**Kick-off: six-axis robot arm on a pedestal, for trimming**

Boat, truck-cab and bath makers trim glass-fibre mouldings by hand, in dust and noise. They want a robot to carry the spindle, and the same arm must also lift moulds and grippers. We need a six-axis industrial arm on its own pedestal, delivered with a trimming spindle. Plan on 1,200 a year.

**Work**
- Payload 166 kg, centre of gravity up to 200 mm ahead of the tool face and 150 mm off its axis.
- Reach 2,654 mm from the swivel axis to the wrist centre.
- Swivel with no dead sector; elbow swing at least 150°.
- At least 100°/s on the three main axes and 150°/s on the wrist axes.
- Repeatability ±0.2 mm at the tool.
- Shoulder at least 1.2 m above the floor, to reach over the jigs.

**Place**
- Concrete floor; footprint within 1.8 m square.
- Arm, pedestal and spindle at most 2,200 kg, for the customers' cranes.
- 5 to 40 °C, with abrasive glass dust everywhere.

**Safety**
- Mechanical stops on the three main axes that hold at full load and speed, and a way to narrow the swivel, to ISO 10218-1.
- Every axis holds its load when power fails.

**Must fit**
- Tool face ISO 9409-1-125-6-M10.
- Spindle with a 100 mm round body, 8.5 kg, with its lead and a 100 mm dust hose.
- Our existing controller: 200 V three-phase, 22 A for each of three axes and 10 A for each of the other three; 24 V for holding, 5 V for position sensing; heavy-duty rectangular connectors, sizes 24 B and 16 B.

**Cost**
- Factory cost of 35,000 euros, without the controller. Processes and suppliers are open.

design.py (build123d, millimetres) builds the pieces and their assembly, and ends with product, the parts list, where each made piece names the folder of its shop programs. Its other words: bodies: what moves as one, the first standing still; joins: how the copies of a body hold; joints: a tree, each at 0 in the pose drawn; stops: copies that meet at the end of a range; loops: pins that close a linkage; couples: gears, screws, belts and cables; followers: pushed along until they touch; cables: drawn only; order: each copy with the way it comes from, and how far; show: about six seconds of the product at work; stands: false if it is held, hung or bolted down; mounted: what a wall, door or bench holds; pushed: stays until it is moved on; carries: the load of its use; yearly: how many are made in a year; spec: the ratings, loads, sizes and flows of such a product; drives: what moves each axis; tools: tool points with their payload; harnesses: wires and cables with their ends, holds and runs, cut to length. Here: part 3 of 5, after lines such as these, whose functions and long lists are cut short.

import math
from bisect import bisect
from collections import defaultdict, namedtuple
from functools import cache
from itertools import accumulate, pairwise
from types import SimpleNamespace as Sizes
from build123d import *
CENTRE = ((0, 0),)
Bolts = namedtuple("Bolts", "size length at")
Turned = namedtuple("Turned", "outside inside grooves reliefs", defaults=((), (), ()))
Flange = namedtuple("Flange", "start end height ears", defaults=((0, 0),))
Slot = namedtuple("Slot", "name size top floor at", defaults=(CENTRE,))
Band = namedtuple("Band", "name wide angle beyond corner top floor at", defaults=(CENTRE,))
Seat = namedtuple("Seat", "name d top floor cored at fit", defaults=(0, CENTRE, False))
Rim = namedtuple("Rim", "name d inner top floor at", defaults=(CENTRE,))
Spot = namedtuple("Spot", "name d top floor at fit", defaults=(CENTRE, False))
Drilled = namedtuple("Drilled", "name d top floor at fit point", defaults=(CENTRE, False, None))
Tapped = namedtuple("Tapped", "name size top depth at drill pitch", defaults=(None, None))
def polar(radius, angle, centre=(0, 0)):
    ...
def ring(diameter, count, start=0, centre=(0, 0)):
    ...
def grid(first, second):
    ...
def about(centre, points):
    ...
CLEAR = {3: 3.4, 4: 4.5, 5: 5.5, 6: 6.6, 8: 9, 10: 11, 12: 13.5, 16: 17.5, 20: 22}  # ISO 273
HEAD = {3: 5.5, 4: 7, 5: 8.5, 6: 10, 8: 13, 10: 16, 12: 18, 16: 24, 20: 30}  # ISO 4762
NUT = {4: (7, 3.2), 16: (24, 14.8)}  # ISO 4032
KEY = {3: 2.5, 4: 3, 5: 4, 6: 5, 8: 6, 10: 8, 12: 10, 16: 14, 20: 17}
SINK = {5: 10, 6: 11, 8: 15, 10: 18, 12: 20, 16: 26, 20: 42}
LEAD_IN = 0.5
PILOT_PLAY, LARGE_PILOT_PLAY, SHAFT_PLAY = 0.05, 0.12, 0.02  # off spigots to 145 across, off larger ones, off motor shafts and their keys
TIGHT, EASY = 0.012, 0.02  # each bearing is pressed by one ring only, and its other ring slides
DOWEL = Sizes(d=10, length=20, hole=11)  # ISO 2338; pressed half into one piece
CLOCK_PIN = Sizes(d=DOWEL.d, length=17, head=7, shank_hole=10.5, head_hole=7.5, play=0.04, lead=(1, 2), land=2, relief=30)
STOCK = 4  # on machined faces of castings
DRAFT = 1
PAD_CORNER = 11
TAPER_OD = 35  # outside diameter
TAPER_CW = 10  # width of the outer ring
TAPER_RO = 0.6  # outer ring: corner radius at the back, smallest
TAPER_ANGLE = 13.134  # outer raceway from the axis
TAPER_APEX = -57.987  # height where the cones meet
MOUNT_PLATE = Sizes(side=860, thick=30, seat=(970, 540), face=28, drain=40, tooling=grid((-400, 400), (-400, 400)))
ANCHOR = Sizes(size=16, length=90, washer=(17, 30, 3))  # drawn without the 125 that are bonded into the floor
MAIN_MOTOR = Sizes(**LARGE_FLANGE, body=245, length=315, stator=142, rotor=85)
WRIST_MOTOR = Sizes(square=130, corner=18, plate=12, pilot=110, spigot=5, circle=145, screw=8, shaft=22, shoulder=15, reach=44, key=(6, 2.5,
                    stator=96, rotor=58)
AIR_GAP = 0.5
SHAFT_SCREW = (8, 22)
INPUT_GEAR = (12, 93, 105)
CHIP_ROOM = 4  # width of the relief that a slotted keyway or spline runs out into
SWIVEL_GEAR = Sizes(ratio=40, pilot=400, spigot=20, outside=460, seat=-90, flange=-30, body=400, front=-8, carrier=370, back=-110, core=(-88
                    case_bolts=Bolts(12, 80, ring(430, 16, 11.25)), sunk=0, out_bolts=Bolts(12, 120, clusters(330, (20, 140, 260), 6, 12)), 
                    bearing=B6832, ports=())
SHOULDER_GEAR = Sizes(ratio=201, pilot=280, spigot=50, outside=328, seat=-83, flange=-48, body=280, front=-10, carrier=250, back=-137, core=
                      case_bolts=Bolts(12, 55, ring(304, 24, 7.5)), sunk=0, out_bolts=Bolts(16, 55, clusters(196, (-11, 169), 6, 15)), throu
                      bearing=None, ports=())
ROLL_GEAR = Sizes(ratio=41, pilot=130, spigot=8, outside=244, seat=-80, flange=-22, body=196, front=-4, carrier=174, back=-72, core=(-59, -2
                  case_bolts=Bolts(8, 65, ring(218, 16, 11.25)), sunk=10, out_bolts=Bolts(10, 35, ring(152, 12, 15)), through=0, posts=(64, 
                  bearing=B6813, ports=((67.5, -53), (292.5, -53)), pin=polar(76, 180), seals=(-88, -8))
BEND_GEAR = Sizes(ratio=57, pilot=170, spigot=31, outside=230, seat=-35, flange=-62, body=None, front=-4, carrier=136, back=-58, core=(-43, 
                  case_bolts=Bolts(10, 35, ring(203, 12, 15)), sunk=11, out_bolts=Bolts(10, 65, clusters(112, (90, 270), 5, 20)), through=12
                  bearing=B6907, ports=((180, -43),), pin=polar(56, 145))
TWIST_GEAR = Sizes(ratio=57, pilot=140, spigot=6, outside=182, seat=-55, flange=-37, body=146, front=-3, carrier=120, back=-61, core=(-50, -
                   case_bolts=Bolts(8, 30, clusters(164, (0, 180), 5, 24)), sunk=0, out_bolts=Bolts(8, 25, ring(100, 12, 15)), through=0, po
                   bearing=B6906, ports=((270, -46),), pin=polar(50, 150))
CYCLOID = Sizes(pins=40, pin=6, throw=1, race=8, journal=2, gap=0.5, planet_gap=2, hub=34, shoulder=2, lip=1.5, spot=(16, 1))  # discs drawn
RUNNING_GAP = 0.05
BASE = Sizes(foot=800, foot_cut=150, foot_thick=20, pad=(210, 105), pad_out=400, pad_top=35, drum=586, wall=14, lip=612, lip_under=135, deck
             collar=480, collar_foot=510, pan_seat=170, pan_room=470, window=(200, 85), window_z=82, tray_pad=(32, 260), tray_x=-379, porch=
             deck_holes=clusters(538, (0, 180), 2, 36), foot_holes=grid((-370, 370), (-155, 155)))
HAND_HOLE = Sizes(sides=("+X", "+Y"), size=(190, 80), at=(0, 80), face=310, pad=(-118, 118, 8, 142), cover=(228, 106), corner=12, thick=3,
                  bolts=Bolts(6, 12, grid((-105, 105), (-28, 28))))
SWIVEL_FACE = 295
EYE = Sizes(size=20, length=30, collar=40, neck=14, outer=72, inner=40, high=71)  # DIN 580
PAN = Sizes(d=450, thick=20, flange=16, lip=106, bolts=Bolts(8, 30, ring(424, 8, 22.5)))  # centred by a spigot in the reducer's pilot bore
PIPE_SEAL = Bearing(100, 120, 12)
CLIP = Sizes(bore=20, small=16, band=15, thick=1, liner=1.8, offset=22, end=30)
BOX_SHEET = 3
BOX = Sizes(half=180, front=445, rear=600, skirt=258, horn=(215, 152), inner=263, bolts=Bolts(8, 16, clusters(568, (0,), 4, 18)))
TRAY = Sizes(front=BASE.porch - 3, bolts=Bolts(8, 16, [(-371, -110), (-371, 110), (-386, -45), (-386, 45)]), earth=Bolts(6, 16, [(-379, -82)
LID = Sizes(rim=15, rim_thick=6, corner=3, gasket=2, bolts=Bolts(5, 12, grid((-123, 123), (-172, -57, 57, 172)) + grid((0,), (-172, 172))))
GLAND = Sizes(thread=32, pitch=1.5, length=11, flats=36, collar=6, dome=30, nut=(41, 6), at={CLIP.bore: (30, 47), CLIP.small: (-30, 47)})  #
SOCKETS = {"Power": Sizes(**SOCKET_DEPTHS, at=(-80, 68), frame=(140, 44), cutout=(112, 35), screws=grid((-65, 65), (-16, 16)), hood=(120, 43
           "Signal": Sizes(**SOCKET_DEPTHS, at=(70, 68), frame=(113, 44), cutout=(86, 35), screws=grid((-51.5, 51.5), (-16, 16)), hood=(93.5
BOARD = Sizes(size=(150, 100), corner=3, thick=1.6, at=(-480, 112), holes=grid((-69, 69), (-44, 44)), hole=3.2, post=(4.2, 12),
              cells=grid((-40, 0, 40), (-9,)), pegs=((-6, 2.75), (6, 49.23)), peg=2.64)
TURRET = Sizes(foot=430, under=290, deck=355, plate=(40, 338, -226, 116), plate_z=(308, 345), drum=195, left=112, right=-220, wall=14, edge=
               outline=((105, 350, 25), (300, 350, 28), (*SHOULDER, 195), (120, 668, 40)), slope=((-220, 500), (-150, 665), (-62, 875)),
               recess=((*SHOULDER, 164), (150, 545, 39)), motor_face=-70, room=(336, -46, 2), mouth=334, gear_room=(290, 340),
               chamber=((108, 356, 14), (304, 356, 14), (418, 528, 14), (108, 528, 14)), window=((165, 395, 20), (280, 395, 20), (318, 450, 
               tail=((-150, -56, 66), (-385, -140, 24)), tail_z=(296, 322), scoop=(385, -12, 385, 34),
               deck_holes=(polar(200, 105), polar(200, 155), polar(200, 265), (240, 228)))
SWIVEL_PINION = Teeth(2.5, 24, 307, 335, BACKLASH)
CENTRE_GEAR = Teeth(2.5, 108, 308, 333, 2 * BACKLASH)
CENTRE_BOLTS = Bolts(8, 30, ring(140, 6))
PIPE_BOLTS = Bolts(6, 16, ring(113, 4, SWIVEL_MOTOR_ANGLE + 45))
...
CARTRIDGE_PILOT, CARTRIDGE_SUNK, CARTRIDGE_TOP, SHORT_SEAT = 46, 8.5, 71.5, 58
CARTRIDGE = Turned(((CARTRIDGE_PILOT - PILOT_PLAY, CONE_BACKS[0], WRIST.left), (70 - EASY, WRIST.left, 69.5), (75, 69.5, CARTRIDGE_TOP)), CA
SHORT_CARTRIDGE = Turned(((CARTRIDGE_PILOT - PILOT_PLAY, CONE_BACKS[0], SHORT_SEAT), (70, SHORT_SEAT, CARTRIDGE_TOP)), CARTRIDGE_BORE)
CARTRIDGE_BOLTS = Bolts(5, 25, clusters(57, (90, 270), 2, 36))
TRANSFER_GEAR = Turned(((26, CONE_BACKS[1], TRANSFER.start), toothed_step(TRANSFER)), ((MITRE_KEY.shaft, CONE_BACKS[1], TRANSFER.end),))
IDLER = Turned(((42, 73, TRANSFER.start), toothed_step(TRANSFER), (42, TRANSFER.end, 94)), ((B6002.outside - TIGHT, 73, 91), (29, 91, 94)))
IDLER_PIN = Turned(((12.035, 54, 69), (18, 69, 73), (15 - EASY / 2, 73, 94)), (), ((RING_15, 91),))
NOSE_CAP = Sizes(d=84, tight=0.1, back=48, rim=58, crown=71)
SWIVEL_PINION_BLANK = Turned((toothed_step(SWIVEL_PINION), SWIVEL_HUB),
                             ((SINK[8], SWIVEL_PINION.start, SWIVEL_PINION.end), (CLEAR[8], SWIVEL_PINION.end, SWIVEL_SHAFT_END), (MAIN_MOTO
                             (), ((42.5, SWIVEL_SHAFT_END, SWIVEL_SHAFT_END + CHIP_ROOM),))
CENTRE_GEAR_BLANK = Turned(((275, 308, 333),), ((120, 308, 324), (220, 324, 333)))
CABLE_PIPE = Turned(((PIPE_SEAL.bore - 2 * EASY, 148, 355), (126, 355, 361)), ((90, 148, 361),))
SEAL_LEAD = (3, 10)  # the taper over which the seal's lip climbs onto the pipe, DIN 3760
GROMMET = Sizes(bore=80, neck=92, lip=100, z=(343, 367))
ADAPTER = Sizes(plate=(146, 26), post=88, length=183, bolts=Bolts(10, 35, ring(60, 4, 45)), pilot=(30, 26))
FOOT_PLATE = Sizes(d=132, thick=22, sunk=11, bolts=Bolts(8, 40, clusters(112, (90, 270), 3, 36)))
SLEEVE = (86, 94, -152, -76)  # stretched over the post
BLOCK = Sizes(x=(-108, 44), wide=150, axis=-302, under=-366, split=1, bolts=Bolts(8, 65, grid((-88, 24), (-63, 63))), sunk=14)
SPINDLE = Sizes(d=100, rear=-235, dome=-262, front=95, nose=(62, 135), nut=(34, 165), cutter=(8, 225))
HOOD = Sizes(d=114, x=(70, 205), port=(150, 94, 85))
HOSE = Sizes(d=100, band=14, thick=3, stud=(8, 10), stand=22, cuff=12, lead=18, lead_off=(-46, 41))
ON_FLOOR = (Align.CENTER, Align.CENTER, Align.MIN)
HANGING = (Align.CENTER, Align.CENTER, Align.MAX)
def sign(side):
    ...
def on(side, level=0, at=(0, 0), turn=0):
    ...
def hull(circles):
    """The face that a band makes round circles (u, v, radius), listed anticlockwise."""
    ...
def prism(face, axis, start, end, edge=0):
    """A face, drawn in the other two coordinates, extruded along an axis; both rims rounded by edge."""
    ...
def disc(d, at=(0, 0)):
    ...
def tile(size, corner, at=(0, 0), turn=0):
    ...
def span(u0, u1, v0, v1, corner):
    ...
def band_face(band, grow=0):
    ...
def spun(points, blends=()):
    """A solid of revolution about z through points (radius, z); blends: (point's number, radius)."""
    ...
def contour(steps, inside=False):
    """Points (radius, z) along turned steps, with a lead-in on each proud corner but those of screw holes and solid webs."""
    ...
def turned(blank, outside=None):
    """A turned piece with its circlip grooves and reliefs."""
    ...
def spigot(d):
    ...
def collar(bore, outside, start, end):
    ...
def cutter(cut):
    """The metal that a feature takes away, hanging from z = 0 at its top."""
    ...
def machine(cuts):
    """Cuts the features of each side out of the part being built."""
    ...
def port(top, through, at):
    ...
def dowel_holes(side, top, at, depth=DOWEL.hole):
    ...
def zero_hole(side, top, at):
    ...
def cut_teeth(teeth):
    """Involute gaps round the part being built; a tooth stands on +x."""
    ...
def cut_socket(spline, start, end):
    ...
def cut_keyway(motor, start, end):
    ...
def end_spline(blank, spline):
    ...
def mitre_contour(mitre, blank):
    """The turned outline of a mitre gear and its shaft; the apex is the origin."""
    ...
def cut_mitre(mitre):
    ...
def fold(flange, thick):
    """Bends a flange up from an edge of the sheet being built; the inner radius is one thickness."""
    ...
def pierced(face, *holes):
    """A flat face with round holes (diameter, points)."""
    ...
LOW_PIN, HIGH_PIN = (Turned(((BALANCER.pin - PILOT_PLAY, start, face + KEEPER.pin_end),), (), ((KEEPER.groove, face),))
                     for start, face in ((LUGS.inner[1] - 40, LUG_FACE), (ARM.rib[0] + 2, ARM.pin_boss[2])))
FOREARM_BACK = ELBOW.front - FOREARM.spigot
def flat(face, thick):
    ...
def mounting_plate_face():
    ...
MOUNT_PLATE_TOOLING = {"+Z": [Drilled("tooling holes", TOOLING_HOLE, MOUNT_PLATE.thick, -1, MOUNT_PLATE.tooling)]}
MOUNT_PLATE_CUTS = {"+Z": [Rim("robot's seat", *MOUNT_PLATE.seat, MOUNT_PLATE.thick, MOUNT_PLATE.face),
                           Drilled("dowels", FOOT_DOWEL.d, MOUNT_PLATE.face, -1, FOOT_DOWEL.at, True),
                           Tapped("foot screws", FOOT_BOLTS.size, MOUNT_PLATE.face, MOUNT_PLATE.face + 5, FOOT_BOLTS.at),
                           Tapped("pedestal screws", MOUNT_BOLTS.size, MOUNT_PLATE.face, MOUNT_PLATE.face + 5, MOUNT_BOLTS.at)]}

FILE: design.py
def make_mounting_plate():
    with BuildPart() as plate:
        extrude(mounting_plate_face(), amount=MOUNT_PLATE.thick)
        machine(MOUNT_PLATE_TOOLING)
        machine(MOUNT_PLATE_CUTS)
    return plate.part


BOX_FOLD = BOX.half - 2 * BOX_SHEET
BOX_TOP = BASE.deck + BOX_SHEET
BOX_SIDE = BOX_TOP - BASE.foot_thick - 2
POCKET_END = BOX.front - 2 * BOX_SHEET
POCKET_FLANGES = (Flange((BOX.skirt, -BOX_FOLD), (POCKET_END, -BOX_FOLD), BOX_SIDE, (0, BOX_SHEET - 0.5)),
                  Flange((POCKET_END, BOX_FOLD), (BOX.skirt, BOX_FOLD), BOX_SIDE, (BOX_SHEET - 0.5, 0)),
                  Flange((POCKET_END, -BOX_FOLD), (POCKET_END, BOX_FOLD), BOX_TOP - 8, (2 * BOX_SHEET,) * 2))


def pocket_top_face():
    """The top of the fork pocket; its inner edge follows the reducer's collar."""
    x, y = BOX.horn
    with BuildSketch() as top:
        with BuildLine():
            Polyline((x, -y), (BOX.skirt, -BOX_FOLD), (POCKET_END, -BOX_FOLD), (POCKET_END, BOX_FOLD), (BOX.skirt, BOX_FOLD), (x, y))
            ThreePointArc((x, y), (BOX.inner, 0), (x, -y))
        make_face()
    return pierced(top.sketch, (CLEAR[BOX.bolts.size], BOX.bolts.at))


def make_fork_pocket():
    with BuildPart() as pocket:
        extrude(pocket_top_face(), amount=BOX_SHEET)
        for flange in POCKET_FLANGES:
            fold(flange, BOX_SHEET)
    return pocket.part


# The connector box is a tray with four walls, a rim welded on top, a gasket and a lid. Its corners are welded shut; the beads are not drawn
TRAY_WALL = BASE.deck - BASE.pad_top - LID.gasket - LID.rim_thick
TRAY_SIZE, TRAY_MIDDLE = (BOX.rear + TRAY.front, 2 * BOX.half), ((TRAY.front - BOX.rear) / 2, 0)
TRAY_CORNERS = about(TRAY_MIDDLE, [(u * (TRAY_SIZE[0] / 2 - 2 * BOX_SHEET), v * BOX_FOLD) for u, v in ((-1, 1), (-1, -1), (1, -1), (1, 1))])
TRAY_FLANGES = {side: Flange(start, end, TRAY_WALL, (2 * BOX_SHEET if side[1] == "X" else BOX_SHEET - 0.5,) * 2)
                for side, (start, end) in zip(("-X", "-Y", "+X", "+Y"), pairwise(TRAY_CORNERS + TRAY_CORNERS[:1]))}
GLAND_HOLE = GLAND.thread + 0.3
TRAY_CUTS = {"-X": [Drilled("socket screws", CLEAR[4], -BOX.rear, BOX_SHEET + 1 - BOX.rear, [p for s in SOCKETS.values() for p in about(s.at, s.screws)])],
             "-Z": [Drilled("standoffs", BOARD.post[0], 0, BOX_SHEET + 1, about(BOARD.at, BOARD.holes))]}


def connector_tray_face():
    with BuildSketch() as floor:
        Polygon(*TRAY_CORNERS, align=None)
    return pierced(floor.sketch, (CLEAR[TRAY.bolts.size], TRAY.bolts.at), (CLEAR[TRAY.earth.size], TRAY.earth.at))


def make_connector_tray():
    with BuildPart() as tray:
        extrude(connector_tray_face(), amount=BOX_SHEET)
        for flange in TRAY_FLANGES.values():
            fold(flange, BOX_SHEET)
        for socket in SOCKETS.values():
            add(prism(tile(socket.cutout, 3, socket.at), "X", -BOX.rear, BOX_SHEET - BOX.rear), mode=Mode.SUBTRACT)
        for at in GLAND.at.values():
            add(prism(disc(GLAND_HOLE, at), "X", TRAY.front - BOX_SHEET, TRAY.front), mode=Mode.SUBTRACT)
        machine(TRAY_CUTS)
    return tray.part


def tray_rim_face():
    return tile(TRAY_SIZE, LID.corner) - tile([side - 2 * LID.rim for side in TRAY_SIZE], LID.corner)


TRAY_RIM_CUTS = {"+Z": [Tapped("lid screws", LID.bolts.size, LID.rim_thick, LID.rim_thick + 3, LID.bolts.at)]}


def make_tray_rim():
    with BuildPart() as rim:
        extrude(tray_rim_face(), amount=LID.rim_thick)
        machine(TRAY_RIM_CUTS)
    return rim.part


def lid_gasket_face():
    return pierced(tray_rim_face(), (CLEAR[LID.bolts.size], LID.bolts.at))


def make_lid_gasket():
    return flat(lid_gasket_face(), LID.gasket)


def connector_cover_face():
    return pierced(tile(TRAY_SIZE, LID.corner), (CLEAR[LID.bolts.size], LID.bolts.at))


def make_connector_cover():
    return flat(connector_cover_face(), BOX_SHEET)


def grease_pan_face():
    return pierced(disc(PAN.d), (PAN.lip, CENTRE))


# The seal goes in from the grease's side, so that the grease presses it onto the lip.
PAN_CUTS = {"+Z": [Seat("seal seat", PIPE_SEAL.outside, PAN.thick, PAN.thick - PIPE_SEAL.width, PAN.lip, fit=True),
                   Rim("flange and spigot", PAN.d + 6, spigot(SWIVEL_GEAR.pilot), PAN.thick, PAN.flange),
                   Drilled("screw holes", CLEAR[PAN.bolts.size], PAN.flange, -0.5, PAN.bolts.at)]}


def make_grease_pan():
    with BuildPart() as pan:
        extrude(grease_pan_face(), amount=PAN.thick)
        machine(PAN_CUTS)
    return pan.part


def base_cover_face():
    return pierced(tile(HAND_HOLE.cover, HAND_HOLE.corner), (CLEAR[HAND_HOLE.bolts.size], HAND_HOLE.bolts.at))


def make_base_cover():
    return flat(base_cover_face(), HAND_HOLE.thick)


def turret_cover_face():
    return pierced(hull(TURRET_COVER.outline), (CLEAR[6], TURRET_COVER.bolts.at))


def make_turret_cover():
    return flat(turret_cover_face(), TURRET_COVER.thick)


def window_cover_face():
    return pierced(tile(WINDOW_COVER.size, WINDOW_COVER.corner), (CLEAR[6], WINDOW_COVER.bolts.at))


def make_window_cover():
    return flat(window_cover_face(), WINDOW_COVER.thick)


def head_cover_face():
    return pierced(disc(HEAD_COVER.d), (CLEAR[6], HEAD_COVER.bolts.at))


def make_head_cover():
    return flat(head_cover_face(), HEAD_COVER.thick)


def cheek_cover_face():
    return pierced(hull(HAND.cheek), (CLEAR[6], HAND.cover_bolts.at))


CHEEK_COVER_CUTS = {"-Z": [port(0, 14, HAND.cover_ports)]}


def make_cheek_cover():
    with BuildPart() as cover:
        extrude(cheek_cover_face(), amount=HAND.cover)
        machine(CHEEK_COVER_CUTS)
    return cover.part


def bend_cap_face():
    return disc(BEND_CAP.d)


BEND_CAP_CUTS = {"+Z": [Drilled("screw holes", CLEAR[5], BEND_CAP.thick, -1, BEND_CAP.bolts.at)]}


def make_bend_cap():
    with BuildPart() as cap:
        extrude(bend_cap_face(), amount=BEND_CAP.thick)
        machine(BEND_CAP_CUTS)
    return cap.part


def make_encoder_board():
    return flat(pierced(tile(BOARD.size, BOARD.corner), (BOARD.hole, BOARD.holes), *[(BOARD.peg, about(at, BOARD.pegs)) for at in BOARD.cells]), BOARD.thick)


# ---------------------------------------------------------------- swivel gearing, pins and stops

def keyway_span(blank, motor):
    """From the bore's mouth to its relief."""
    (_, start, end), (_, near, far) = next(step for step in blank.inside if step[0] == motor.shaft), blank.reliefs[0]
    return (start, near) if far == end else (far, end)


def pinion(blank, teeth, motor):
    with BuildPart() as gear:
        add(turned(blank))
        cut_teeth(teeth)
        cut_keyway(motor, *keyway_span(blank, motor))
    return gear.part


def make_swivel_pinion():
    return pinion(SWIVEL_PINION_BLANK, SWIVEL_PINION, MAIN_MOTOR)


CENTRE_WEB = CENTRE_GEAR_BLANK.inside[0][2]
CENTRE_GEAR_CUTS = {"+Z": [Drilled("screw holes", CLEAR[8], CENTRE_WEB, CENTRE_GEAR.start - 1, CENTRE_BOLTS.at)]}


def make_centre_gear():
    with BuildPart() as gear:
        add(turned(CENTRE_GEAR_BLANK))
        machine(CENTRE_GEAR_CUTS)
        cut_teeth(CENTRE_GEAR)
    return gear.part


PIPE_TOP = CABLE_PIPE.outside[-1][2]
PIPE_CUTS = {"+Z": [Drilled("screw holes", CLEAR[6], PIPE_TOP, TURRET.deck - 1, PIPE_BOLTS.at)]}


def pipe_contour():
    d, start, _ = CABLE_PIPE.outside[0]
    return [(d / 2 - SEAL_LEAD[0], start), (d / 2, start + SEAL_LEAD[1]), *contour(CABLE_PIPE.outside)[2:]]


def make_cable_pipe():
    with BuildPart() as pipe:
        add(turned(CABLE_PIPE, pipe_contour()))
        machine(PIPE_CUTS)
    return pipe.part


def make_lower_pin():
    with BuildPart() as pin:
        add(turned(LOW_PIN))
    return pin.part


def make_upper_pin():
    with BuildPart() as pin:
        add(turned(HIGH_PIN))
    return pin.part


def keeper_plate_face():
    return pierced(span(*KEEPER.outline, 2), (CLEAR[KEEPER.bolts.size], KEEPER.bolts.at))


def make_keeper_plate():
    return flat(keeper_plate_face(), KEEPER.thick)


def pin_blank(pin):
    foot, seat = -STOP_PIN.socket - pin.free, STOP_PIN.length - STOP_PIN.sunk
    return Turned(((STOP_PIN.d - PILOT_PLAY, foot, STOP_PIN.length),), ((CLEAR[pin.bolts.size], foot, seat), (SINK[pin.bolts.size], seat, STOP_PIN.length)))


def make_elbow_pin():
    with BuildPart() as pin:
        add(turned(pin_blank(ELBOW_PIN)))
    return pin.part


def make_stop_pin():
    with BuildPart() as pin:
        add(turned(pin_blank(STOP_PIN)))
    return pin.part

DOG_CUTS = {"+Z": [Spot("counterbores", SINK[DOG.bolts.size], DOG.size[2], DOG.grip, DOG.bolts.at), Drilled("screw holes", CLEAR[DOG.bolts.size], DOG.grip, -0.3, DOG.bolts.at)]}


def make_swivel_dog():
    with BuildPart() as dog:
        Box(*DOG.size, align=ON_FLOOR)
        machine(DOG_CUTS)
    return dog.part


RAIL_WAYS = (Band("shoe's way", SHOE.wide + 2 * WAY.play, RAIL.angle, CRUSH.length / 2, PAD_CORNER, 0, SHOE.floor + WAY.play),
             Band("slot", RIDGE.wide + 4 * WAY.play, RAIL.angle, RIDGE.beyond + WAY.stroke, PAD_CORNER, SHOE.floor + WAY.play, RAIL.floor + 0.5))
RAIL_CUTS = {"-Z": [Band("sole", RAIL.wide + 2 * STOCK, RAIL.angle, RAIL.beyond + STOCK, RAIL.corner, -STOCK, 0), *RAIL_WAYS],
             "+Z": [Spot("counterbores", SINK[RAIL_BOLTS.size], RAIL.floor, RAIL_GRIP, RAIL_BOLTS.at),
                    Drilled("screw holes", CLEAR[RAIL_BOLTS.size], RAIL_GRIP, -0.3, RAIL_BOLTS.at)]}


def rail_casting():
    with BuildPart() as rail:
        extrude(Pos(0, 0, -STOCK) * band_face(RAIL), amount=RAIL.floor + STOCK, taper=DRAFT)
        fillet(rail.faces().sort_by(Axis.Z)[-1].edges(), 3)
        extrude(Pos(0, 0, RAIL.floor) * band_face(RAIL_WAYS[1], 1 - STOCK), amount=-RAIL.floor - STOCK, taper=DRAFT, mode=Mode.SUBTRACT)
    return rail.part


def make_stop_rail():
    with BuildPart() as rail:
        add(rail_casting())
        machine(RAIL_CUTS)
    return rail.part


SLIDER_BUFFER = RIDGE.top + 3
SLIDER_TOP = SLIDER_BUFFER + PIN_BUFFER.length
TUBE_SEATS = [Rot(0, 0, sign(side) * CRUSH.angle) * on(side, sign(side) * SHOE.beyond, (CRUSH.radius, SHOE.floor / 2)) for side in ("-Y", "+Y")]
TUBE_SCREW = Tapped("tube's screw", CRUSH.bolts.size, 0, 13, CENTRE)


def make_stop_slider():
    """The shoe is 128 long and is pushed 64 over its middle, so that only a friction of 1 would lock it."""
    hole = cutter(TUBE_SCREW)
    with BuildPart() as slider:
        extrude(band_face(SHOE), amount=SHOE.floor)
        extrude(band_face(RIDGE), amount=RIDGE.top)
        extrude(disc(STOP_PIN.d, (WAY.radius, 0)), amount=SLIDER_TOP)
        with Locations(*TUBE_SEATS):
            add(hole, mode=Mode.SUBTRACT)
    return slider.part


CRUSH_TUBE = Turned(((CRUSH.d, 0, CRUSH.length),), ((CLEAR[CRUSH.bolts.size], 0, CRUSH.base), (CRUSH.bore, CRUSH.base, CRUSH.length)))
NOSE_TUBE = Turned(((CRUSH.d, 0, NOSE_STOP.tube[1]),), ((0, 0, NOSE_STOP.tube[0]), (CRUSH.bore, *NOSE_STOP.tube)))
NOSE_TUBE_CUTS = {"-Z": [Tapped("screw", NOSE_STOP.bolts.size, 0, NOSE_STOP.tube[0] + 3, CENTRE)]}


def make_crush_tube():
    with BuildPart() as tube:
        add(turned(CRUSH_TUBE))
    return tube.part


def make_nose_tube():
    with BuildPart() as tube:
        add(turned(NOSE_TUBE))
        machine(NOSE_TUBE_CUTS)
    return tube.part


STOP_BLOCK_CUTS = {"+Z": [Drilled("screw holes", CLEAR[12], STOP.block[2], -0.3, STOP.holes)]}


def make_stop_block():
    with BuildPart() as block:
        Box(*STOP.block, align=ON_FLOOR)
        machine(STOP_BLOCK_CUTS)
    return block.part


# ---------------------------------------------------------------- wrist transmission

def make_end_pinion():
    return pinion(END_PINION, wrist_teeth(PINION_TEETH, "twist"), WRIST_MOTOR)


def make_middle_pinion():
    return pinion(MIDDLE_PINION, wrist_teeth(PINION_TEETH, "bend"), WRIST_MOTOR)


def make_roll_pinion():
    return pinion(ROLL_PINION, wrist_teeth(PINION_TEETH, "roll"), WRIST_MOTOR)


def key_holes(blank):
    _, back, front = blank.outside[0]
    return {"-Z": [Drilled("key holes", KEY_HOLE, back, front + 0.5, CARRIER_BOLTS.at)]}


def wrist_wheel(blank, axis, spline):
    with BuildPart() as wheel:
        add(turned(blank))
        machine(key_holes(blank))
        cut_teeth(wrist_teeth(WHEEL_TEETH, axis))
        cut_teeth(end_spline(blank, spline))
    return wheel.part


def make_roll_wheel():
    return wrist_wheel(ROLL_WHEEL, "roll", ROLL_SPLINE)


def make_bend_wheel():
    return wrist_wheel(BEND_WHEEL, "bend", BEND_SPLINE)


def make_twist_wheel():
    return wrist_wheel(TWIST_WHEEL, "twist", TWIST_SPLINE)


CARRIER_BACK = SEAL_CARRIER.outside[0][1]
SEAL_CARRIER_CUTS = {"-Z": [Drilled("screw holes", CLEAR[CARRIER_BOLTS.size], CARRIER_BACK, FOREARM_BACK + 0.5, CARRIER_BOLTS.at)]}


def make_seal_carrier():
    """Holds the gear case's seal, and shuts the roll wheel's bearings in against their shoulder."""
    with BuildPart() as carrier:
        add(turned(SEAL_CARRIER))
        machine(SEAL_CARRIER_CUTS)
    return carrier.part


def make_wheel_spacer():
    with BuildPart() as spacer:
        add(turned(WHEEL_SPACER))
    return spacer.part


def shaft_sockets(shaft):
    length = shaft.end - shaft.start
    return (0, shaft.socket), (length - shaft.socket, length)


def shaft_reliefs(shaft):
    (_, first), (last, _) = shaft_sockets(shaft)
    return (first, first + CHIP_ROOM), (last - CHIP_ROOM, last)


def long_shaft(shaft):
    """A drawn tube that floats on a spline at each end."""
    r, bore, length = shaft.d / 2, shaft.bore / 2, shaft.end - shaft.start
    with BuildPart() as tube:
        add(spun([(bore, SOCKET_MOUTH), (bore + SOCKET_MOUTH, 0), (r, 0), (r, length), (bore + SOCKET_MOUTH, length), (bore, length - SOCKET_MOUTH)]))
        for relief, socket in zip(shaft_reliefs(shaft), shaft_sockets(shaft)):
            add(prism(disc(shaft.relief), "Z", *relief), mode=Mode.SUBTRACT)
            cut_socket(shaft.spline, *socket)
    return tube.part


def make_roll_shaft():
    return long_shaft(ROLL_SHAFT)


def make_bend_shaft():
    return long_shaft(BEND_SHAFT)


def make_twist_shaft():
    return long_shaft(TWIST_SHAFT)


def make_twist_steady():
    with BuildPart() as bush:
        add(turned(TWIST_STEADY))
    return bush.part


def make_bend_steady():
    with BuildPart() as bush:
        add(turned(BEND_STEADY))
    return bush.part


def mitre_gear(mitre, blank, spline):
    with BuildPart() as gear:
        add(turned(blank, mitre_contour(mitre, blank)))
        cut_mitre(mitre)
        cut_teeth(end_spline(blank, spline))
    return gear.part


def make_bend_driver():
    return mitre_gear(LARGE_MITRE, BEND_DRIVER, BEND_SPLINE)


def make_bend_mitre():
    return mitre_gear(LARGE_MITRE, BEND_MITRE, STUB_SPLINE)


def make_twist_driver():
    return mitre_gear(SMALL_MITRE, TWIST_DRIVER, TWIST_SPLINE)


KEYSEAT_FLOOR = MITRE_KEY.shaft / 2 + MITRE_KEY.key[1] - MITRE_KEY.high
TWIST_MITRE_CUTS = {"+X": [Slot("keyseat", MITRE_KEY.key[::2], KEYSEAT_FLOOR + MITRE_KEY.high, KEYSEAT_FLOOR, [(0, MITRE_KEY.at)])]}


def make_twist_mitre():
    with BuildPart() as gear:
        add(turned(TWIST_MITRE, mitre_contour(SMALL_MITRE, TWIST_MITRE)))
        cut_mitre(SMALL_MITRE)
        machine(TWIST_MITRE_CUTS)
    return gear.part


def make_bearing_spacer():
    with BuildPart() as spacer:
        add(turned(SPACER))
    return spacer.part


def make_outer_spacer():
    """A set screw in its groove keeps the wrist's two drivers in mesh."""
    with BuildPart() as spacer:
        add(turned(OUTER_SPACER))
    return spacer.part


def cartridge_cuts(blank):
    return {"+Z": [Spot("counterbores", SINK[5], CARTRIDGE_TOP, CARTRIDGE_TOP - CARTRIDGE_SUNK, CARTRIDGE_BOLTS.at),
                   Drilled("screw holes", CLEAR[5], CARTRIDGE_TOP - CARTRIDGE_SUNK, blank.outside[1][1] - 0.5, CARTRIDGE_BOLTS.at)]}


def cartridge_body(blank):
    with BuildPart() as body:
        add(turned(blank))
        machine(cartridge_cuts(blank))
    return body.part


def make_bearing_cartridge():
    return cartridge_body(CARTRIDGE)


def make_short_cartridge():
    return cartridge_body(SHORT_CARTRIDGE)


def make_transfer_gear():
    with BuildPart() as gear:
        add(turned(TRANSFER_GEAR))
        cut_teeth(TRANSFER)
        cut_keyway(MITRE_KEY, *TRANSFER_GEAR.inside[0][1:])
    return gear.part


def make_idler_gear():
    with BuildPart() as gear:
        add(turned(IDLER))
        cut_teeth(TRANSFER)
    return gear.part


def make_idler_pin():
    with BuildPart() as pin:
        add(turned(IDLER_PIN))
    return pin.part


CAP_RADIUS = (NOSE_CAP.d + NOSE_CAP.tight) / 2
CAP_DOME = (CAP_RADIUS ** 2 + (NOSE_CAP.crown - NOSE_CAP.rim) ** 2) / (2 * (NOSE_CAP.crown - NOSE_CAP.rim))


def make_nose_cap():
    c = NOSE_CAP
    with BuildPart() as cap:
        with BuildSketch(Plane.XZ):
            with BuildLine():
                Polyline((0, c.crown), (0, c.back), (CAP_RADIUS - LEAD_IN, c.back), (CAP_RADIUS, c.back + LEAD_IN), (CAP_RADIUS, c.rim))
                RadiusArc((0, c.crown), (CAP_RADIUS, c.rim), CAP_DOME)
            make_face()
        revolve(axis=Axis.Z)
    return cap.part


# ---------------------------------------------------------------- tool flange and spindle mount

FLANGE_RECESS = TOOL_FLANGE.thick - TOOL_FLANGE.pilot[1]
TOOL_FLANGE_BLANK = Turned(((TOOL_FLANGE.d, 0, TOOL_FLANGE.thick),),
                           ((TWIST_GEAR.nose[0], 0, TWIST_GEAR.nose[1] + 1), (0, TWIST_GEAR.nose[1] + 1, FLANGE_RECESS), (TOOL_FLANGE.pilot[0], FLANGE_RECESS, TOOL_FLANGE.thick)))
TOOL_FLANGE_CUTS = {"+Z": [Spot("counterbores", SINK[8], TOOL_FLANGE.thick, TOOL_FLANGE.thick - TOOL_FLANGE.sunk, TWIST_GEAR.out_bolts.at),
                           Drilled("carrier screws", CLEAR[8], TOOL_FLANGE.thick - TOOL_FLANGE.sunk, -0.5, TWIST_GEAR.out_bolts.at),
                           dowel_holes("+Z", TOOL_FLANGE.thick, TOOL_FLANGE.dowel_at, CLOCK_PIN.shank_hole),
                           Tapped("tool screws", 10, TOOL_FLANGE.thick, 17, TOOL_FLANGE.bolts.at, TOOL_FLANGE.thick + 0.5)]}
TOOL_FLANGE_HOLES = {"-Z": [dowel_holes("-Z", 0, [TWIST_GEAR.pin], CLOCK_PIN.head_hole)], "-X": [zero_hole("-X", -TOOL_FLANGE.d / 2, (0, TOOL_FLANGE.thick / 2))]}


def make_tool_flange():
    with BuildPart() as flange:
        add(turned(TOOL_FLANGE_BLANK))
        machine(TOOL_FLANGE_CUTS)
        machine(TOOL_FLANGE_HOLES)
    return flange.part


ADAPTER_BLANK = Turned(((TOOL_FLANGE.pilot[0] - PILOT_PLAY, 1 - TOOL_FLANGE.pilot[1], 0), (ADAPTER.plate[0], 0, ADAPTER.plate[1]), (ADAPTER.post, ADAPTER.plate[1], ADAPTER.length),
                        (ADAPTER.pilot[0] - PILOT_PLAY, ADAPTER.length, ADAPTER.length + ADAPTER.pilot[1])))
ADAPTER_CUTS = {"-Z": [Drilled("flange screws", CLEAR[10], 0, ADAPTER.plate[1] + 1, TOOL_FLANGE.bolts.at), dowel_holes("-Z", 0, TOOL_FLANGE.dowel_at, CLOCK_PIN.head_hole)],
                "+Z": [Tapped("plate screws", 10, ADAPTER.length, 26, ADAPTER.bolts.at)]}


def make_spindle_adapter():
    with BuildPart() as adapter:
        add(turned(ADAPTER_BLANK))
        machine(ADAPTER_CUTS)
    return adapter.part


FOOT_PLATE_BLANK = Turned(((FOOT_PLATE.d, 0, FOOT_PLATE.thick),), ((ADAPTER.pilot[0], 0, FOOT_PLATE.thick),))
FOOT_PLATE_CUTS = {"-Z": [Spot("counterbores", SINK[10], 0, FOOT_PLATE.sunk, ADAPTER.bolts.at),
                          Drilled("adapter screws", CLEAR[10], FOOT_PLATE.sunk, FOOT_PLATE.thick + 0.5, ADAPTER.bolts.at),
                          Drilled("saddle screws", CLEAR[8], 0, FOOT_PLATE.thick + 0.5, FOOT_PLATE.bolts.at)]}


def make_adapter_plate():
    with BuildPart() as plate:
        add(turned(FOOT_PLATE_BLANK))
        machine(FOOT_PLATE_CUTS)
    return plate.part


SADDLE_TOP = -ADAPTER.length - FOOT_PLATE.thick
SADDLE_SPAN = (BLOCK.axis + BLOCK.split, SADDLE_TOP)
CAP_SPAN = (BLOCK.under, BLOCK.axis - BLOCK.split)
SADDLE_CUTS = {"+Z": [Spot("adapter pilot", ADAPTER.pilot[0], SADDLE_TOP, -ADAPTER.length - ADAPTER.pilot[1] - 1, fit=True),
                      Tapped("plate screws", 8, SADDLE_TOP, 20, FOOT_PLATE.bolts.at)],
               "-Z": [Tapped("clamp screws", 8, SADDLE_SPAN[0], 18, BLOCK.bolts.at)]}
CAP_CUTS = {"-Z": [Spot("counterbores", SINK[8], BLOCK.under, BLOCK.under + BLOCK.sunk, BLOCK.bolts.at),
                   Drilled("clamp screws", CLEAR[8], BLOCK.under + BLOCK.sunk, CAP_SPAN[1] + 0.5, BLOCK.bolts.at)]}


def clamp_half(heights, cuts):
    with BuildPart() as half:
        with BuildSketch(Plane.YZ.offset(BLOCK.x[0])):
            with Locations((0, heights[0])):
                Rectangle(BLOCK.wide, heights[1] - heights[0], align=(Align.CENTER, Align.MIN))
            with Locations((0, BLOCK.axis)):
                Circle(SPINDLE.d / 2, mode=Mode.SUBTRACT)
        extrude(amount=BLOCK.x[1] - BLOCK.x[0])
        machine(cuts)
    return half.part


def make_spindle_saddle():
    return clamp_half(SADDLE_SPAN, SADDLE_CUTS)


def make_spindle_cap():
    return clamp_half(CAP_SPAN, CAP_CUTS)


# ---------------------------------------------------------------- bought: servo motors with brake and absolute encoder

def motor_bolts(motor, length):
    return Bolts(motor.screw, length, ring(motor.circle, 4, 45))


def motor_sockets(motor):
    """Mouths of the power and the encoder receptacle, which look toward +y."""
    return (0, motor.can / 2 + 16, 24 - motor.body), (0, motor.cap / 2 + 14, -(motor.body + motor.length) / 2)


def motor_stack(motor):
    """Bore of the can, and where the brake begins and ends."""
    return motor.stator, 10 - motor.body, 44 - motor.body


def make_motor_housing(m):
    bore, rear, _ = motor_stack(m)
    holes = motor_bolts(m, 0).at
    with BuildPart() as housing:
        add(prism(tile((m.can, m.can), m.corner), "Z", -m.body, -m.plate))
        add(prism(tile((m.can + 8, m.can + 8), m.corner), "Z", -m.body, 48 - m.body, 3))
        add(prism(tile((m.cap, m.cap), m.cap / 3), "Z", -m.length, 6 - m.body, 6))
        with Locations(*[(*at, -m.plate) for at in holes]):
            Cylinder(HEAD[m.screw] * 0.9, m.length, align=HANGING, mode=Mode.SUBTRACT)
        add(prism(pierced(tile((m.square, m.square), m.corner), (CLEAR[m.screw], holes)), "Z", -m.plate, 0))
        Cylinder(spigot(m.pilot) / 2, m.spigot, align=ON_FLOOR)
        for (x, y, z), d in zip(motor_sockets(m), (26, 16)):
            add(prism(tile((d + 8, d + 8), 4, (x, z)), "Y", y - 22, y - 10))
            add(prism(disc(d, (x, z)), "Y", y - 12, y))
        add(prism(disc(bore), "Z", rear, -m.plate), mode=Mode.SUBTRACT)
        add(prism(disc(m.cap - 16), "Z", 4 - m.length, -m.body), mode=Mode.SUBTRACT)
        add(prism(disc(m.shaft + 5 + RUNNING_GAP), "Z", -m.body, m.spigot), mode=Mode.SUBTRACT)
    return housing.part


def make_motor_stator(m):
    bore, _, brake = motor_stack(m)
    return collar(m.rotor + 2 * AIR_GAP, bore, brake + 4, -m.plate)


def make_motor_brake(m):
    bore, rear, brake = motor_stack(m)
    return collar(m.shaft + 5 + RUNNING_GAP, bore - 8, rear, brake)


def make_motor_encoder(m):
    return collar(12 + RUNNING_GAP, 62, -m.body - 34, -m.body)


def make_motor_rotor(m):
    *_, brake = motor_stack(m)
    wide, (_, proud, length) = m.key[0] - SHAFT_PLAY, m.key
    with BuildPart() as rotor:
        add(turned(Turned(((12, -m.body - 30, -m.body), (m.shaft + 5, -m.body, brake + RUNNING_GAP), (m.rotor, brake + RUNNING_GAP, -m.plate - RUNNING_GAP),
                           (m.shaft + 5, -m.plate - RUNNING_GAP, m.shoulder), (m.shaft - SHAFT_PLAY, m.shoulder, m.reach)))))
        add(prism(hull(((0, m.reach - 4 - length + wide / 2, wide / 2), (0, m.reach - 4 - wide / 2, wide / 2))), "X", 0, m.shaft / 2 + proud))
        with Locations((0, 0, m.reach)):
            Cylinder(SHAFT_SCREW[0] / 2, SHAFT_SCREW[1], align=HANGING, mode=Mode.SUBTRACT)
    return rotor.part


# ---------------------------------------------------------------- bought: cycloidal reducers

def crank_places(gear):
    angles = gear.posts[3]
    return [polar((gear.carrier + gear.sun) / 4 - 1, angle + 180 / len(angles)) for angle in angles]


def crank_diameter(gear):
    return round((gear.carrier - gear.sun) / 7)


def core_levels(gear):
    """Bounds of the planet gears and of the two discs between the carrier's plates."""
    return [gear.core[0] + (gear.core[1] - gear.core[0]) * k / 3 for k in range(4)]


def race_levels(gear):
    return gear.core[0] - CYCLOID.race - 1, gear.core[1] + 1


def post_faces(gear, spare=0):
    radius, wide, arc, angles = gear.posts
    with BuildSketch() as posts:
        for angle in angles:
            with BuildLine(mode=Mode.PRIVATE) as middle:
                CenterArc((0, 0), radius, angle - arc / 2, arc)
            SlotArc(middle.line.edge(), wide + 2 * spare)
    return posts.sketch


def bolt_holes(bolts, head, end, sunk=0):
    """Clearance holes along z from the heads' side, with counterbores."""
    way = math.copysign(1, end - head)
    for d, depth in ((CLEAR[bolts.size], abs(end - head)), (SINK[bolts.size], sunk)):
        if depth:
            with Locations(*[(*at, head + way * depth / 2) for at in bolts.at]):
                Cylinder(d / 2, depth, mode=Mode.SUBTRACT)


def thread_holes(bolts, mouth, end):
    with Locations(*[(*at, (mouth + end) / 2) for at in bolts.at]):
        Cylinder(bolts.size / 2, abs(end - mouth), mode=Mode.SUBTRACT)


def case_ports(g):
    """Seats of the grease plugs round a case."""
    return [Rot(0, 0, angle) * on("+X", g.outside / 2 - CYCLOID.spot[1], (0, level)) for angle, level in g.ports]


def make_reducer_case(g):
    pilot = spigot(g.pilot)
    steps = ((pilot, g.seat - g.spigot, g.seat), (g.outside, g.seat, g.flange), (g.body, g.flange, g.front)) if g.body else ((g.outside, g.flange, g.seat), (pilot, g.seat, g.front))
    rear = steps[0][1]
    seal = rear + WHEEL_SEAL.width
    wall = ((WHEEL_SEAL.outside, rear, seal), (g.sun, seal, g.back - 1)) if g is ROLL_GEAR else ()
    with BuildPart() as case:
        add(turned(Turned(steps, (*wall, (g.carrier + 1, g.back - 1 if wall else rear, g.front)))))
        add(prism(disc(g.carrier + 2 * CYCLOID.pin), "Z", *g.core), mode=Mode.SUBTRACT)
        with Locations(*[(*at, core_levels(g)[1]) for at in ring(g.carrier + 2 * CYCLOID.pin + 1, CYCLOID.pins)]):
            Cylinder(CYCLOID.pin / 2, g.core[1] - core_levels(g)[1], align=ON_FLOOR)
        for level in race_levels(g):
            add(prism(disc(g.carrier + 2 * CYCLOID.race), "Z", level, level + CYCLOID.race), mode=Mode.SUBTRACT)
        bolt_holes(g.case_bolts, g.flange, g.seat, g.sunk)
        for seat in case_ports(g):
            with Locations(seat):
                Cylinder(CYCLOID.spot[0] / 2, 2 * CYCLOID.spot[1], align=ON_FLOOR, mode=Mode.SUBTRACT)
                Cylinder(PLUG.size / 2, PLUG.length + 3, align=HANGING, mode=Mode.SUBTRACT)
                Cylinder((PLUG.size - PLUG.pitch) / 2, (g.outside - g.carrier) / 2, align=HANGING, mode=Mode.SUBTRACT)
        if not g.body:
            # the carrier's screws are reached past the rear web
            add(prism(pierced(disc(g.carrier + 2), (CYCLOID.hub, CENTRE)) - post_faces(g, 4), "Z", rear, g.back - 1))
            thread_holes(BEND_CAP.bolts, g.flange, g.flange + BEND_CAP.depth)
    return case.part


def input_levels(g):
    """Where the input gear's two ball bearings begin, one in each plate of the carrier."""
    return g.core[0] - g.bearing.width, g.core[1]


def make_reducer_carrier(g):
    with BuildPart() as carrier:
        add(prism(disc(spigot(g.carrier)), "Z", g.back, g.core[0]))
        add(prism(post_faces(g), "Z", *g.core))
        add(turned(Turned(((spigot(g.carrier), g.core[1], 0), *([(spigot(g.nose[0]), 0, g.nose[1])] if g.nose else [])))))
        if g.bearing:
            rear, front = g.core[0] - g.bearing.width, g.core[1] + g.bearing.width
            add(prism(disc(g.bearing.outside), "Z", rear, front), mode=Mode.SUBTRACT)
            add(prism(disc(g.bearing.outside - 2 * CYCLOID.shoulder), "Z", rear - CYCLOID.gap, front + CYCLOID.gap), mode=Mode.SUBTRACT)
            add(prism(disc(g.bearing.bore + 2 * CYCLOID.lip), "Z", g.back, 10), mode=Mode.SUBTRACT)
        else:
            add(prism(disc(g.sun + RUNNING_GAP), "Z", g.back, g.core[1]), mode=Mode.SUBTRACT)
        if g is ROLL_GEAR:
            add(prism(disc(WHEEL_SEAL.outside), "Z", g.seals[1], 10), mode=Mode.SUBTRACT)
        if g.nose:
            with Locations(g.pin):
                Cylinder(CLOCK_PIN.d / 2, CLOCK_PIN.head_hole if g is ROLL_GEAR else CLOCK_PIN.shank_hole, align=HANGING, mode=Mode.SUBTRACT)
        with Locations(*[(*at, g.core[0] - CYCLOID.journal) for at in crank_places(g)]):
            Cylinder(crank_diameter(g) / 2, g.core[1] - g.core[0] + 2 * CYCLOID.journal, align=ON_FLOOR, mode=Mode.SUBTRACT)
        if g.through:
            bolt_holes(g.out_bolts, g.back, 0, g.through)
        else:
            thread_holes(g.out_bolts, 0, g.core[1] + 3)
    return carrier.part


def make_reducer_bearing(g):
    return collar(spigot(g.carrier), g.carrier + 2 * CYCLOID.race, 0, CYCLOID.race)


def make_reducer_crank(g):
    levels, d = core_levels(g), crank_diameter(g)
    with BuildPart() as crank:
        add(prism(disc(d), "Z", g.core[0] - CYCLOID.journal, g.core[1] + CYCLOID.journal))
        add(prism(disc(2 * math.hypot(*crank_places(g)[0]) - g.sun - 0.4), "Z", levels[0] + CYCLOID.planet_gap, levels[1] - 1))
        add(prism(disc(1.5 * d, (CYCLOID.throw, 0)), "Z", levels[1], levels[2]))
        add(prism(disc(1.5 * d, (-CYCLOID.throw, 0)), "Z", levels[2], levels[3]))
    return crank.part


def make_reducer_disc(g):
    thick = (g.core[1] - g.core[0]) / 3 - 2 * CYCLOID.gap
    with BuildPart() as wheel:
        with BuildSketch():
            Circle(g.carrier / 2 + 2)
            with PolarLocations(g.carrier / 2 + 3.5, CYCLOID.pins - 1):
                Circle(CYCLOID.pin / 2 + 0.5, mode=Mode.SUBTRACT)
            Circle(g.sun / 2 + 2 * CYCLOID.throw, mode=Mode.SUBTRACT)
            with Locations(*crank_places(g)):
                Circle(0.75 * crank_diameter(g), mode=Mode.SUBTRACT)
            add(post_faces(g, 1.5 * CYCLOID.throw), mode=Mode.SUBTRACT)
        extrude(amount=thick)
    return wheel.part


def sun_steps(g, start, end, face=0, way=1):
    """An input gear's teeth between its two journals; face: where the output face lies."""
    near, far = sorted(face + way * level for level in g.core)
    return (g.bearing.bore, start, near), (g.sun, near, far), (g.bearing.bore, far, end)


def make_swivel_input():
    g, top = SWIVEL_GEAR, CENTRE_GEAR.start - SWIVEL_FACE
    with BuildPart() as sun:
        add(turned(Turned((*sun_steps(g, g.back, top), (CENTRE_GEAR_BLANK.inside[0][0] - PILOT_PLAY, top, top + 8)), ((PIPE_SEAL.bore + 4, g.back, top + 8),))))
        thread_holes(CENTRE_BOLTS, top, top - 18)
    return sun.part


def make_input_gear():
    """Drawn in its motor's coordinates."""
    m, (start, web, end) = MAIN_MOTOR, INPUT_GEAR
    with BuildPart() as gear:
        add(turned(Turned(((SHOULDER_GEAR.sun, start, end),), ((m.shaft, start, m.reach), (CLEAR[8], m.reach, web), (SINK[8], web, end)))))
        cut_keyway(m, start, m.reach - 2)
    return gear.part


def make_roll_input():
    d, shoulder = ROLL_WHEEL.outside[-1][0], ROLL_SHAFT.end + END_FLOAT - ROLL_FACE
    tip = shoulder - ROLL_SHAFT.socket + 2
    with BuildPart() as sun:
        add(turned(Turned(((d, tip, tip + 20), (ROLL_WHEEL.outside[-2][0], tip + 20, shoulder), *sun_steps(ROLL_GEAR, shoulder, ROLL_INPUT.front)),
                          ((ROLL_INPUT.bore, tip, ROLL_INPUT.front),))))
        cut_teeth(end_spline(ROLL_WHEEL, ROLL_SPLINE)._replace(start=tip, end=tip + 20))
    return sun.part


def input_sleeve(gear, face, mitre, spline=None):
    """The sun gear that a mitre gear's shaft is pressed into, with a spline or else a key; drawn from that gear's apex."""
    (d, head, _), (clip, groove) = mitre.outside[2], mitre.grooves[0]
    start, seat = head + SHIM, groove - SHIM
    socket = end_spline(mitre, spline).start if spline else seat
    end = max(seat, *(face[0] + face[1] * level + gear.bearing.width for level in gear.core))
    splined = ((spline[0] * (spline[1] - 2), socket, seat),) if spline else ()
    recess = ((clip.shaft + 2.5 * clip.lug, seat, end),) if end > seat else ()
    with BuildPart() as sun:
        add(turned(Turned(sun_steps(gear, start, end, *face), ((d - TIGHT, start, socket), *splined, *recess))))
        if spline:
            cut_socket(spline, socket, seat)
        else:
            cut_keyway(MITRE_KEY, start, seat)
    return sun.part


def make_bend_input():
    return input_sleeve(BEND_GEAR, (-WRIST.right, -1), BEND_MITRE, STUB_SPLINE)


def make_twist_input():
    return input_sleeve(TWIST_GEAR, (TRANSFER_AT[1] - TWIST_FACE, 1), TWIST_MITRE)


# ---------------------------------------------------------------- bought: balancer, spindle, fittings

def balancer_eye(d):
    add(prism(disc(d), "Y", -BALANCER.eye_wide / 2, BALANCER.eye_wide / 2, 3))
    add(prism(disc(BALANCER.pin), "Y", -BALANCER.eye_wide, BALANCER.eye_wide), mode=Mode.SUBTRACT)


def make_balancer_cylinder():
    b = BALANCER
    with BuildPart() as cylinder:
        add(prism(disc(b.eye_wide - 8), "Z", 0, b.neck))
        add(prism(disc(b.barrel), "Z", b.neck, b.length, 5))
        add(prism(disc(b.piston + RUNNING_GAP), "Z", *b.inside), mode=Mode.SUBTRACT)
        add(prism(disc(b.rod + RUNNING_GAP), "Z", b.inside[1], b.length), mode=Mode.SUBTRACT)
        balancer_eye(b.high_eye)
    return cylinder.part


def make_balancer_rod():
    b = BALANCER
    piston = b.inside[1] - b.spare - BALANCER_LENGTH
    with BuildPart() as rod:
        add(prism(pierced(disc(b.piston), b.gas_ways), "Z", piston - b.piston_length, piston))
        add(prism(disc(b.rod), "Z", piston, 0))
        with Locations((0, 0, piston - b.piston_length)):
            Cylinder(b.rod_bore / 2, b.rod_depth, align=ON_FLOOR, mode=Mode.SUBTRACT)
        balancer_eye(b.low_eye)
    return rod.part


def make_buffer():
    *size, high = STOP.buffer
    with BuildPart() as buffer:
        add(prism(tile(size, 6), "Z", 0, high, 3))
        bolt_holes(Bolts(12, 0, CENTRE), high, 0, high - STOP.grip)
    return buffer.part


def make_nose_pad():
    *size, high = NOSE_STOP.pad
    return prism(pierced(tile(size, 6), (CRUSH.d - PIN_BUFFER.stretch, CENTRE)), "Z", 0, high)


def make_pin_buffer():
    return collar(STOP_PIN.d - PIN_BUFFER.stretch, PIN_BUFFER.d, 0, PIN_BUFFER.length)


def make_spindle():
    s = SPINDLE
    with BuildPart() as spindle:
        add(spun([(0, s.dome), (s.d / 4, s.dome), (s.d / 2 + 3, s.rear), (s.d / 2 + 3, BLOCK.x[0] - 12), (s.d / 2, BLOCK.x[0] - 10), (s.d / 2, s.front), (s.nose[0] / 2, s.front + 8),
                  (s.nose[0] / 2, s.nose[1]), (s.nut[0] / 2, s.nose[1]), (s.nut[0] / 2, s.nut[1]), (s.cutter[0] / 2, s.nut[1]), (s.cutter[0] / 2, s.nose[1]), (0, s.nose[1])], ((2, 20),)))
    return spindle.part


def make_cutter():
    return turned(Turned(((SPINDLE.cutter[0], SPINDLE.nose[1], SPINDLE.cutter[1]),)))


def make_lead_sleeve():
    return collar(*SLEEVE)


def make_dust_hood():
    (start, end), (at, d, high) = HOOD.x, HOOD.port
    with BuildPart() as hood:
        add(prism(disc(HOOD.d), "Z", start, end, 2))
        add(prism(disc(d, (0, at)), "Y", 0, high))
        add(prism(disc(d - 6, (0, at)), "Y", 0, high), mode=Mode.SUBTRACT)
        add(prism(disc(SPINDLE.d), "Z", start, end), mode=Mode.SUBTRACT)
    return hood.part

HOSE_AXIS = HOSE.stand + HOSE.thick + HOSE.d / 2


def make_hose_clip():
    with BuildPart() as clip:
        add(prism(disc(HOSE.d + 2 * HOSE.thick, (0, HOSE_AXIS)), "Y", -HOSE.band / 2, HOSE.band / 2))
        with BuildSketch():
            RegularPolygon(6.5, 6, major_radius=False)
        extrude(amount=HOSE.stand + HOSE.thick)
        Cylinder(HOSE.stud[0] / 2, HOSE.stud[1], align=HANGING)
        add(prism(disc(HOSE.d, (0, HOSE_AXIS)), "Y", -HOSE.band, HOSE.band), mode=Mode.SUBTRACT)
    return clip.part


def clip_axis(bore):
    return bore / 2 + CLIP.liner + CLIP.thick


def make_p_clip(bore):
    """Band and liner as one; the bundle runs along y and the screw stands at +x."""
    with BuildPart() as clip:
        add(prism(disc(2 * clip_axis(bore) - 0.2, (0, clip_axis(bore))), "Y", -CLIP.band / 2, CLIP.band / 2))
        add(prism(pierced(span(-4, CLIP.end, -CLIP.band / 2, CLIP.band / 2, 3), (CLEAR[6], [(CLIP.offset, 0)])), "Z", 0, 2 * CLIP.thick))
        add(prism(disc(bore, (0, clip_axis(bore))), "Y", -CLIP.band, CLIP.band), mode=Mode.SUBTRACT)
    return clip.part


def make_pipe_grommet():
    g, (low, high) = GROMMET, GROMMET.z
    return spun([(g.bore / 2, low), (g.neck / 2, low), (g.neck / 2, PIPE_TOP), (g.lip / 2, PIPE_TOP), (g.lip / 2, high), (g.bore / 2, high)], ((0, 3), (1, 2), (4, 3), (5, 5)))


def make_socket(s):
    with BuildPart() as socket:
        add(prism(pierced(tile(s.frame, 5), (CLEAR[4], s.screws)), "Z", 0, s.plate))
        add(prism(tile(s.hood[:2], 4), "Z", s.plate, s.thick))
        add(prism(tile((s.cutout[0] - 2, s.cutout[1] - 2), 3), "Z", -s.tail, 0))
    return socket.part


def make_plug_hood(s):
    with BuildPart() as hood:
        add(prism(tile(s.hood[:2], 6), "Z", s.thick, s.thick + s.hood[2]))
        fillet(hood.faces().sort_by(Axis.Z)[-1].edges(), 5)
        add(prism(disc(s.entry, (0, s.gland[0])), "Y", 0, s.gland[1], 3))
    return hood.part


def make_gland(bore):
    """Body, dome nut and insert as one."""
    with BuildPart() as gland:
        add(hexagon(GLAND.flats, GLAND.collar, bore))
        add(prism(disc(GLAND.flats - 1), "Z", 0, GLAND.dome, 5))
        Cylinder(GLAND.thread / 2, GLAND.length, align=HANGING)
        add(prism(disc(bore), "Z", -GLAND.length, GLAND.dome), mode=Mode.SUBTRACT)
    return gland.part


def make_gland_nut():
    return hexagon(*GLAND.nut, GLAND.thread)


def make_eye_bolt():
    wire = (EYE.outer - EYE.inner) / 2
    with BuildPart() as bolt:
        add(turned(Turned(((EYE.size, -EYE.length, 0), (EYE.collar, 0, EYE.neck / 2)))))
        with Locations((0, 0, EYE.neck / 2)):
            Cone(EYE.collar / 2 - 1, wire / 4, EYE.neck / 2, align=ON_FLOOR)
        with Locations(on("+Y", 0, (0, EYE.high - EYE.outer / 2 + 2))):
            Torus(EYE.outer / 2 - wire / 2, wire / 2)
    return bolt.part


def hex_socket(flats, top, depth):
    with BuildSketch(Plane.XY.offset(top), mode=Mode.PRIVATE) as key:
        RegularPolygon(flats / 2, 6, major_radius=False)
    extrude(key.sketch, amount=-depth, mode=Mode.SUBTRACT)


def make_screw(size, length):
    r, head, edge = size / 2, HEAD[size] / 2, size / 10
    with BuildPart() as screw:
        add(spun([(0, -length), (r - edge, -length), (r, edge - length), (r, 0), (head, 0), (head, size - edge), (head - edge, size), (0, size)]))
        hex_socket(KEY[size], size, 0.55 * size)
    return screw.part


def make_set_screw():
    with BuildPart() as screw:
        add(turned(Turned(((SET_SCREW.size, -SET_SCREW.length, 0),))))
        hex_socket(SET_SCREW.size / 2, 0, SET_SCREW.size / 2)
    return screw.part


def make_grease_plug():
    with BuildPart() as plug:
        add(turned(Turned(((PLUG.size, -PLUG.length, 0), (PLUG.collar[0], 0, PLUG.collar[1])))))
        hex_socket(PLUG.key, PLUG.collar[1], PLUG.key)
    return plug.part


def make_anchor_stud():
    return turned(Turned(((ANCHOR.size, -ANCHOR.length, 0),)))


def hexagon(flats, high, bore):
    with BuildPart(mode=Mode.PRIVATE) as nut:
        with BuildSketch():
            RegularPolygon(flats / 2, 6, major_radius=False)
            Circle(bore / 2, mode=Mode.SUBTRACT)
        extrude(amount=high)
    return nut.part


def make_nut(size):
    return hexagon(*NUT[size], size)


def make_washer(bore, outside, thick):
    return collar(bore, outside, 0, thick)


def make_shim(bore):
    return collar(bore + 0.1, SHIMS[bore], 0, SHIM)


def make_dowel():
    return turned(Turned(((DOWEL.d, 0, DOWEL.length),)))


def make_locating_pin(p, diamond=False):
    """The head stands on z = 0; a diamond pin's lands look along x."""
    shank, head, foot = (p.d + 2 * TIGHT) / 2, (p.d - p.play) / 2, p.head - p.length
    with BuildPart() as pin:
        add(spun([(0, foot), (shank - LEAD_IN, foot), (shank, foot + LEAD_IN), (shank, 0), (head, 0), (head, p.head - p.lead[1]), (head - p.lead[0], p.head), (0, p.head)]))
        if diamond:
            flats = head * math.sin(math.radians(p.relief) + math.asin(p.land / 2 / head))
            with Locations(*[Rot(0, 0, side + way * p.relief) * Pos(flats, 0) for side, way in grid((90, 270), (-1, 1))]):
                Box(p.d, 2 * p.d, p.head, align=(Align.MIN, Align.CENTER, Align.MIN), mode=Mode.SUBTRACT)
    return pin.part


def make_standoff():
    return collar(3, BOARD.post[0], 0, BOARD.post[1])


def raceway(bearing):
    return bearing.bore + 0.32 * (bearing.outside - bearing.bore)


def make_inner_ring(bearing):
    return collar(bearing.bore, raceway(bearing), 0, bearing.width)


def make_outer_ring(bearing):
    return collar(raceway(bearing) + RUNNING_GAP, bearing.outside, 0, bearing.width)


def make_taper_outer_ring():
    slope = math.tan(math.radians(TAPER_ANGLE))
    with BuildPart() as ring:
        Cylinder(TAPER_OD / 2, TAPER_CW, align=(Align.CENTER, Align.CENTER, Align.MIN))
        fillet(ring.edges().filter_by(GeomType.CIRCLE).sort_by(Axis.Z)[0], TAPER_RO)
        Cone(0.04 - TAPER_APEX * slope, 0.04 + (TAPER_CW - TAPER_APEX) * slope, TAPER_CW, align=(Align.CENTER, Align.CENTER, Align.MIN), mode=Mode.SUBTRACT)
    return ring.part
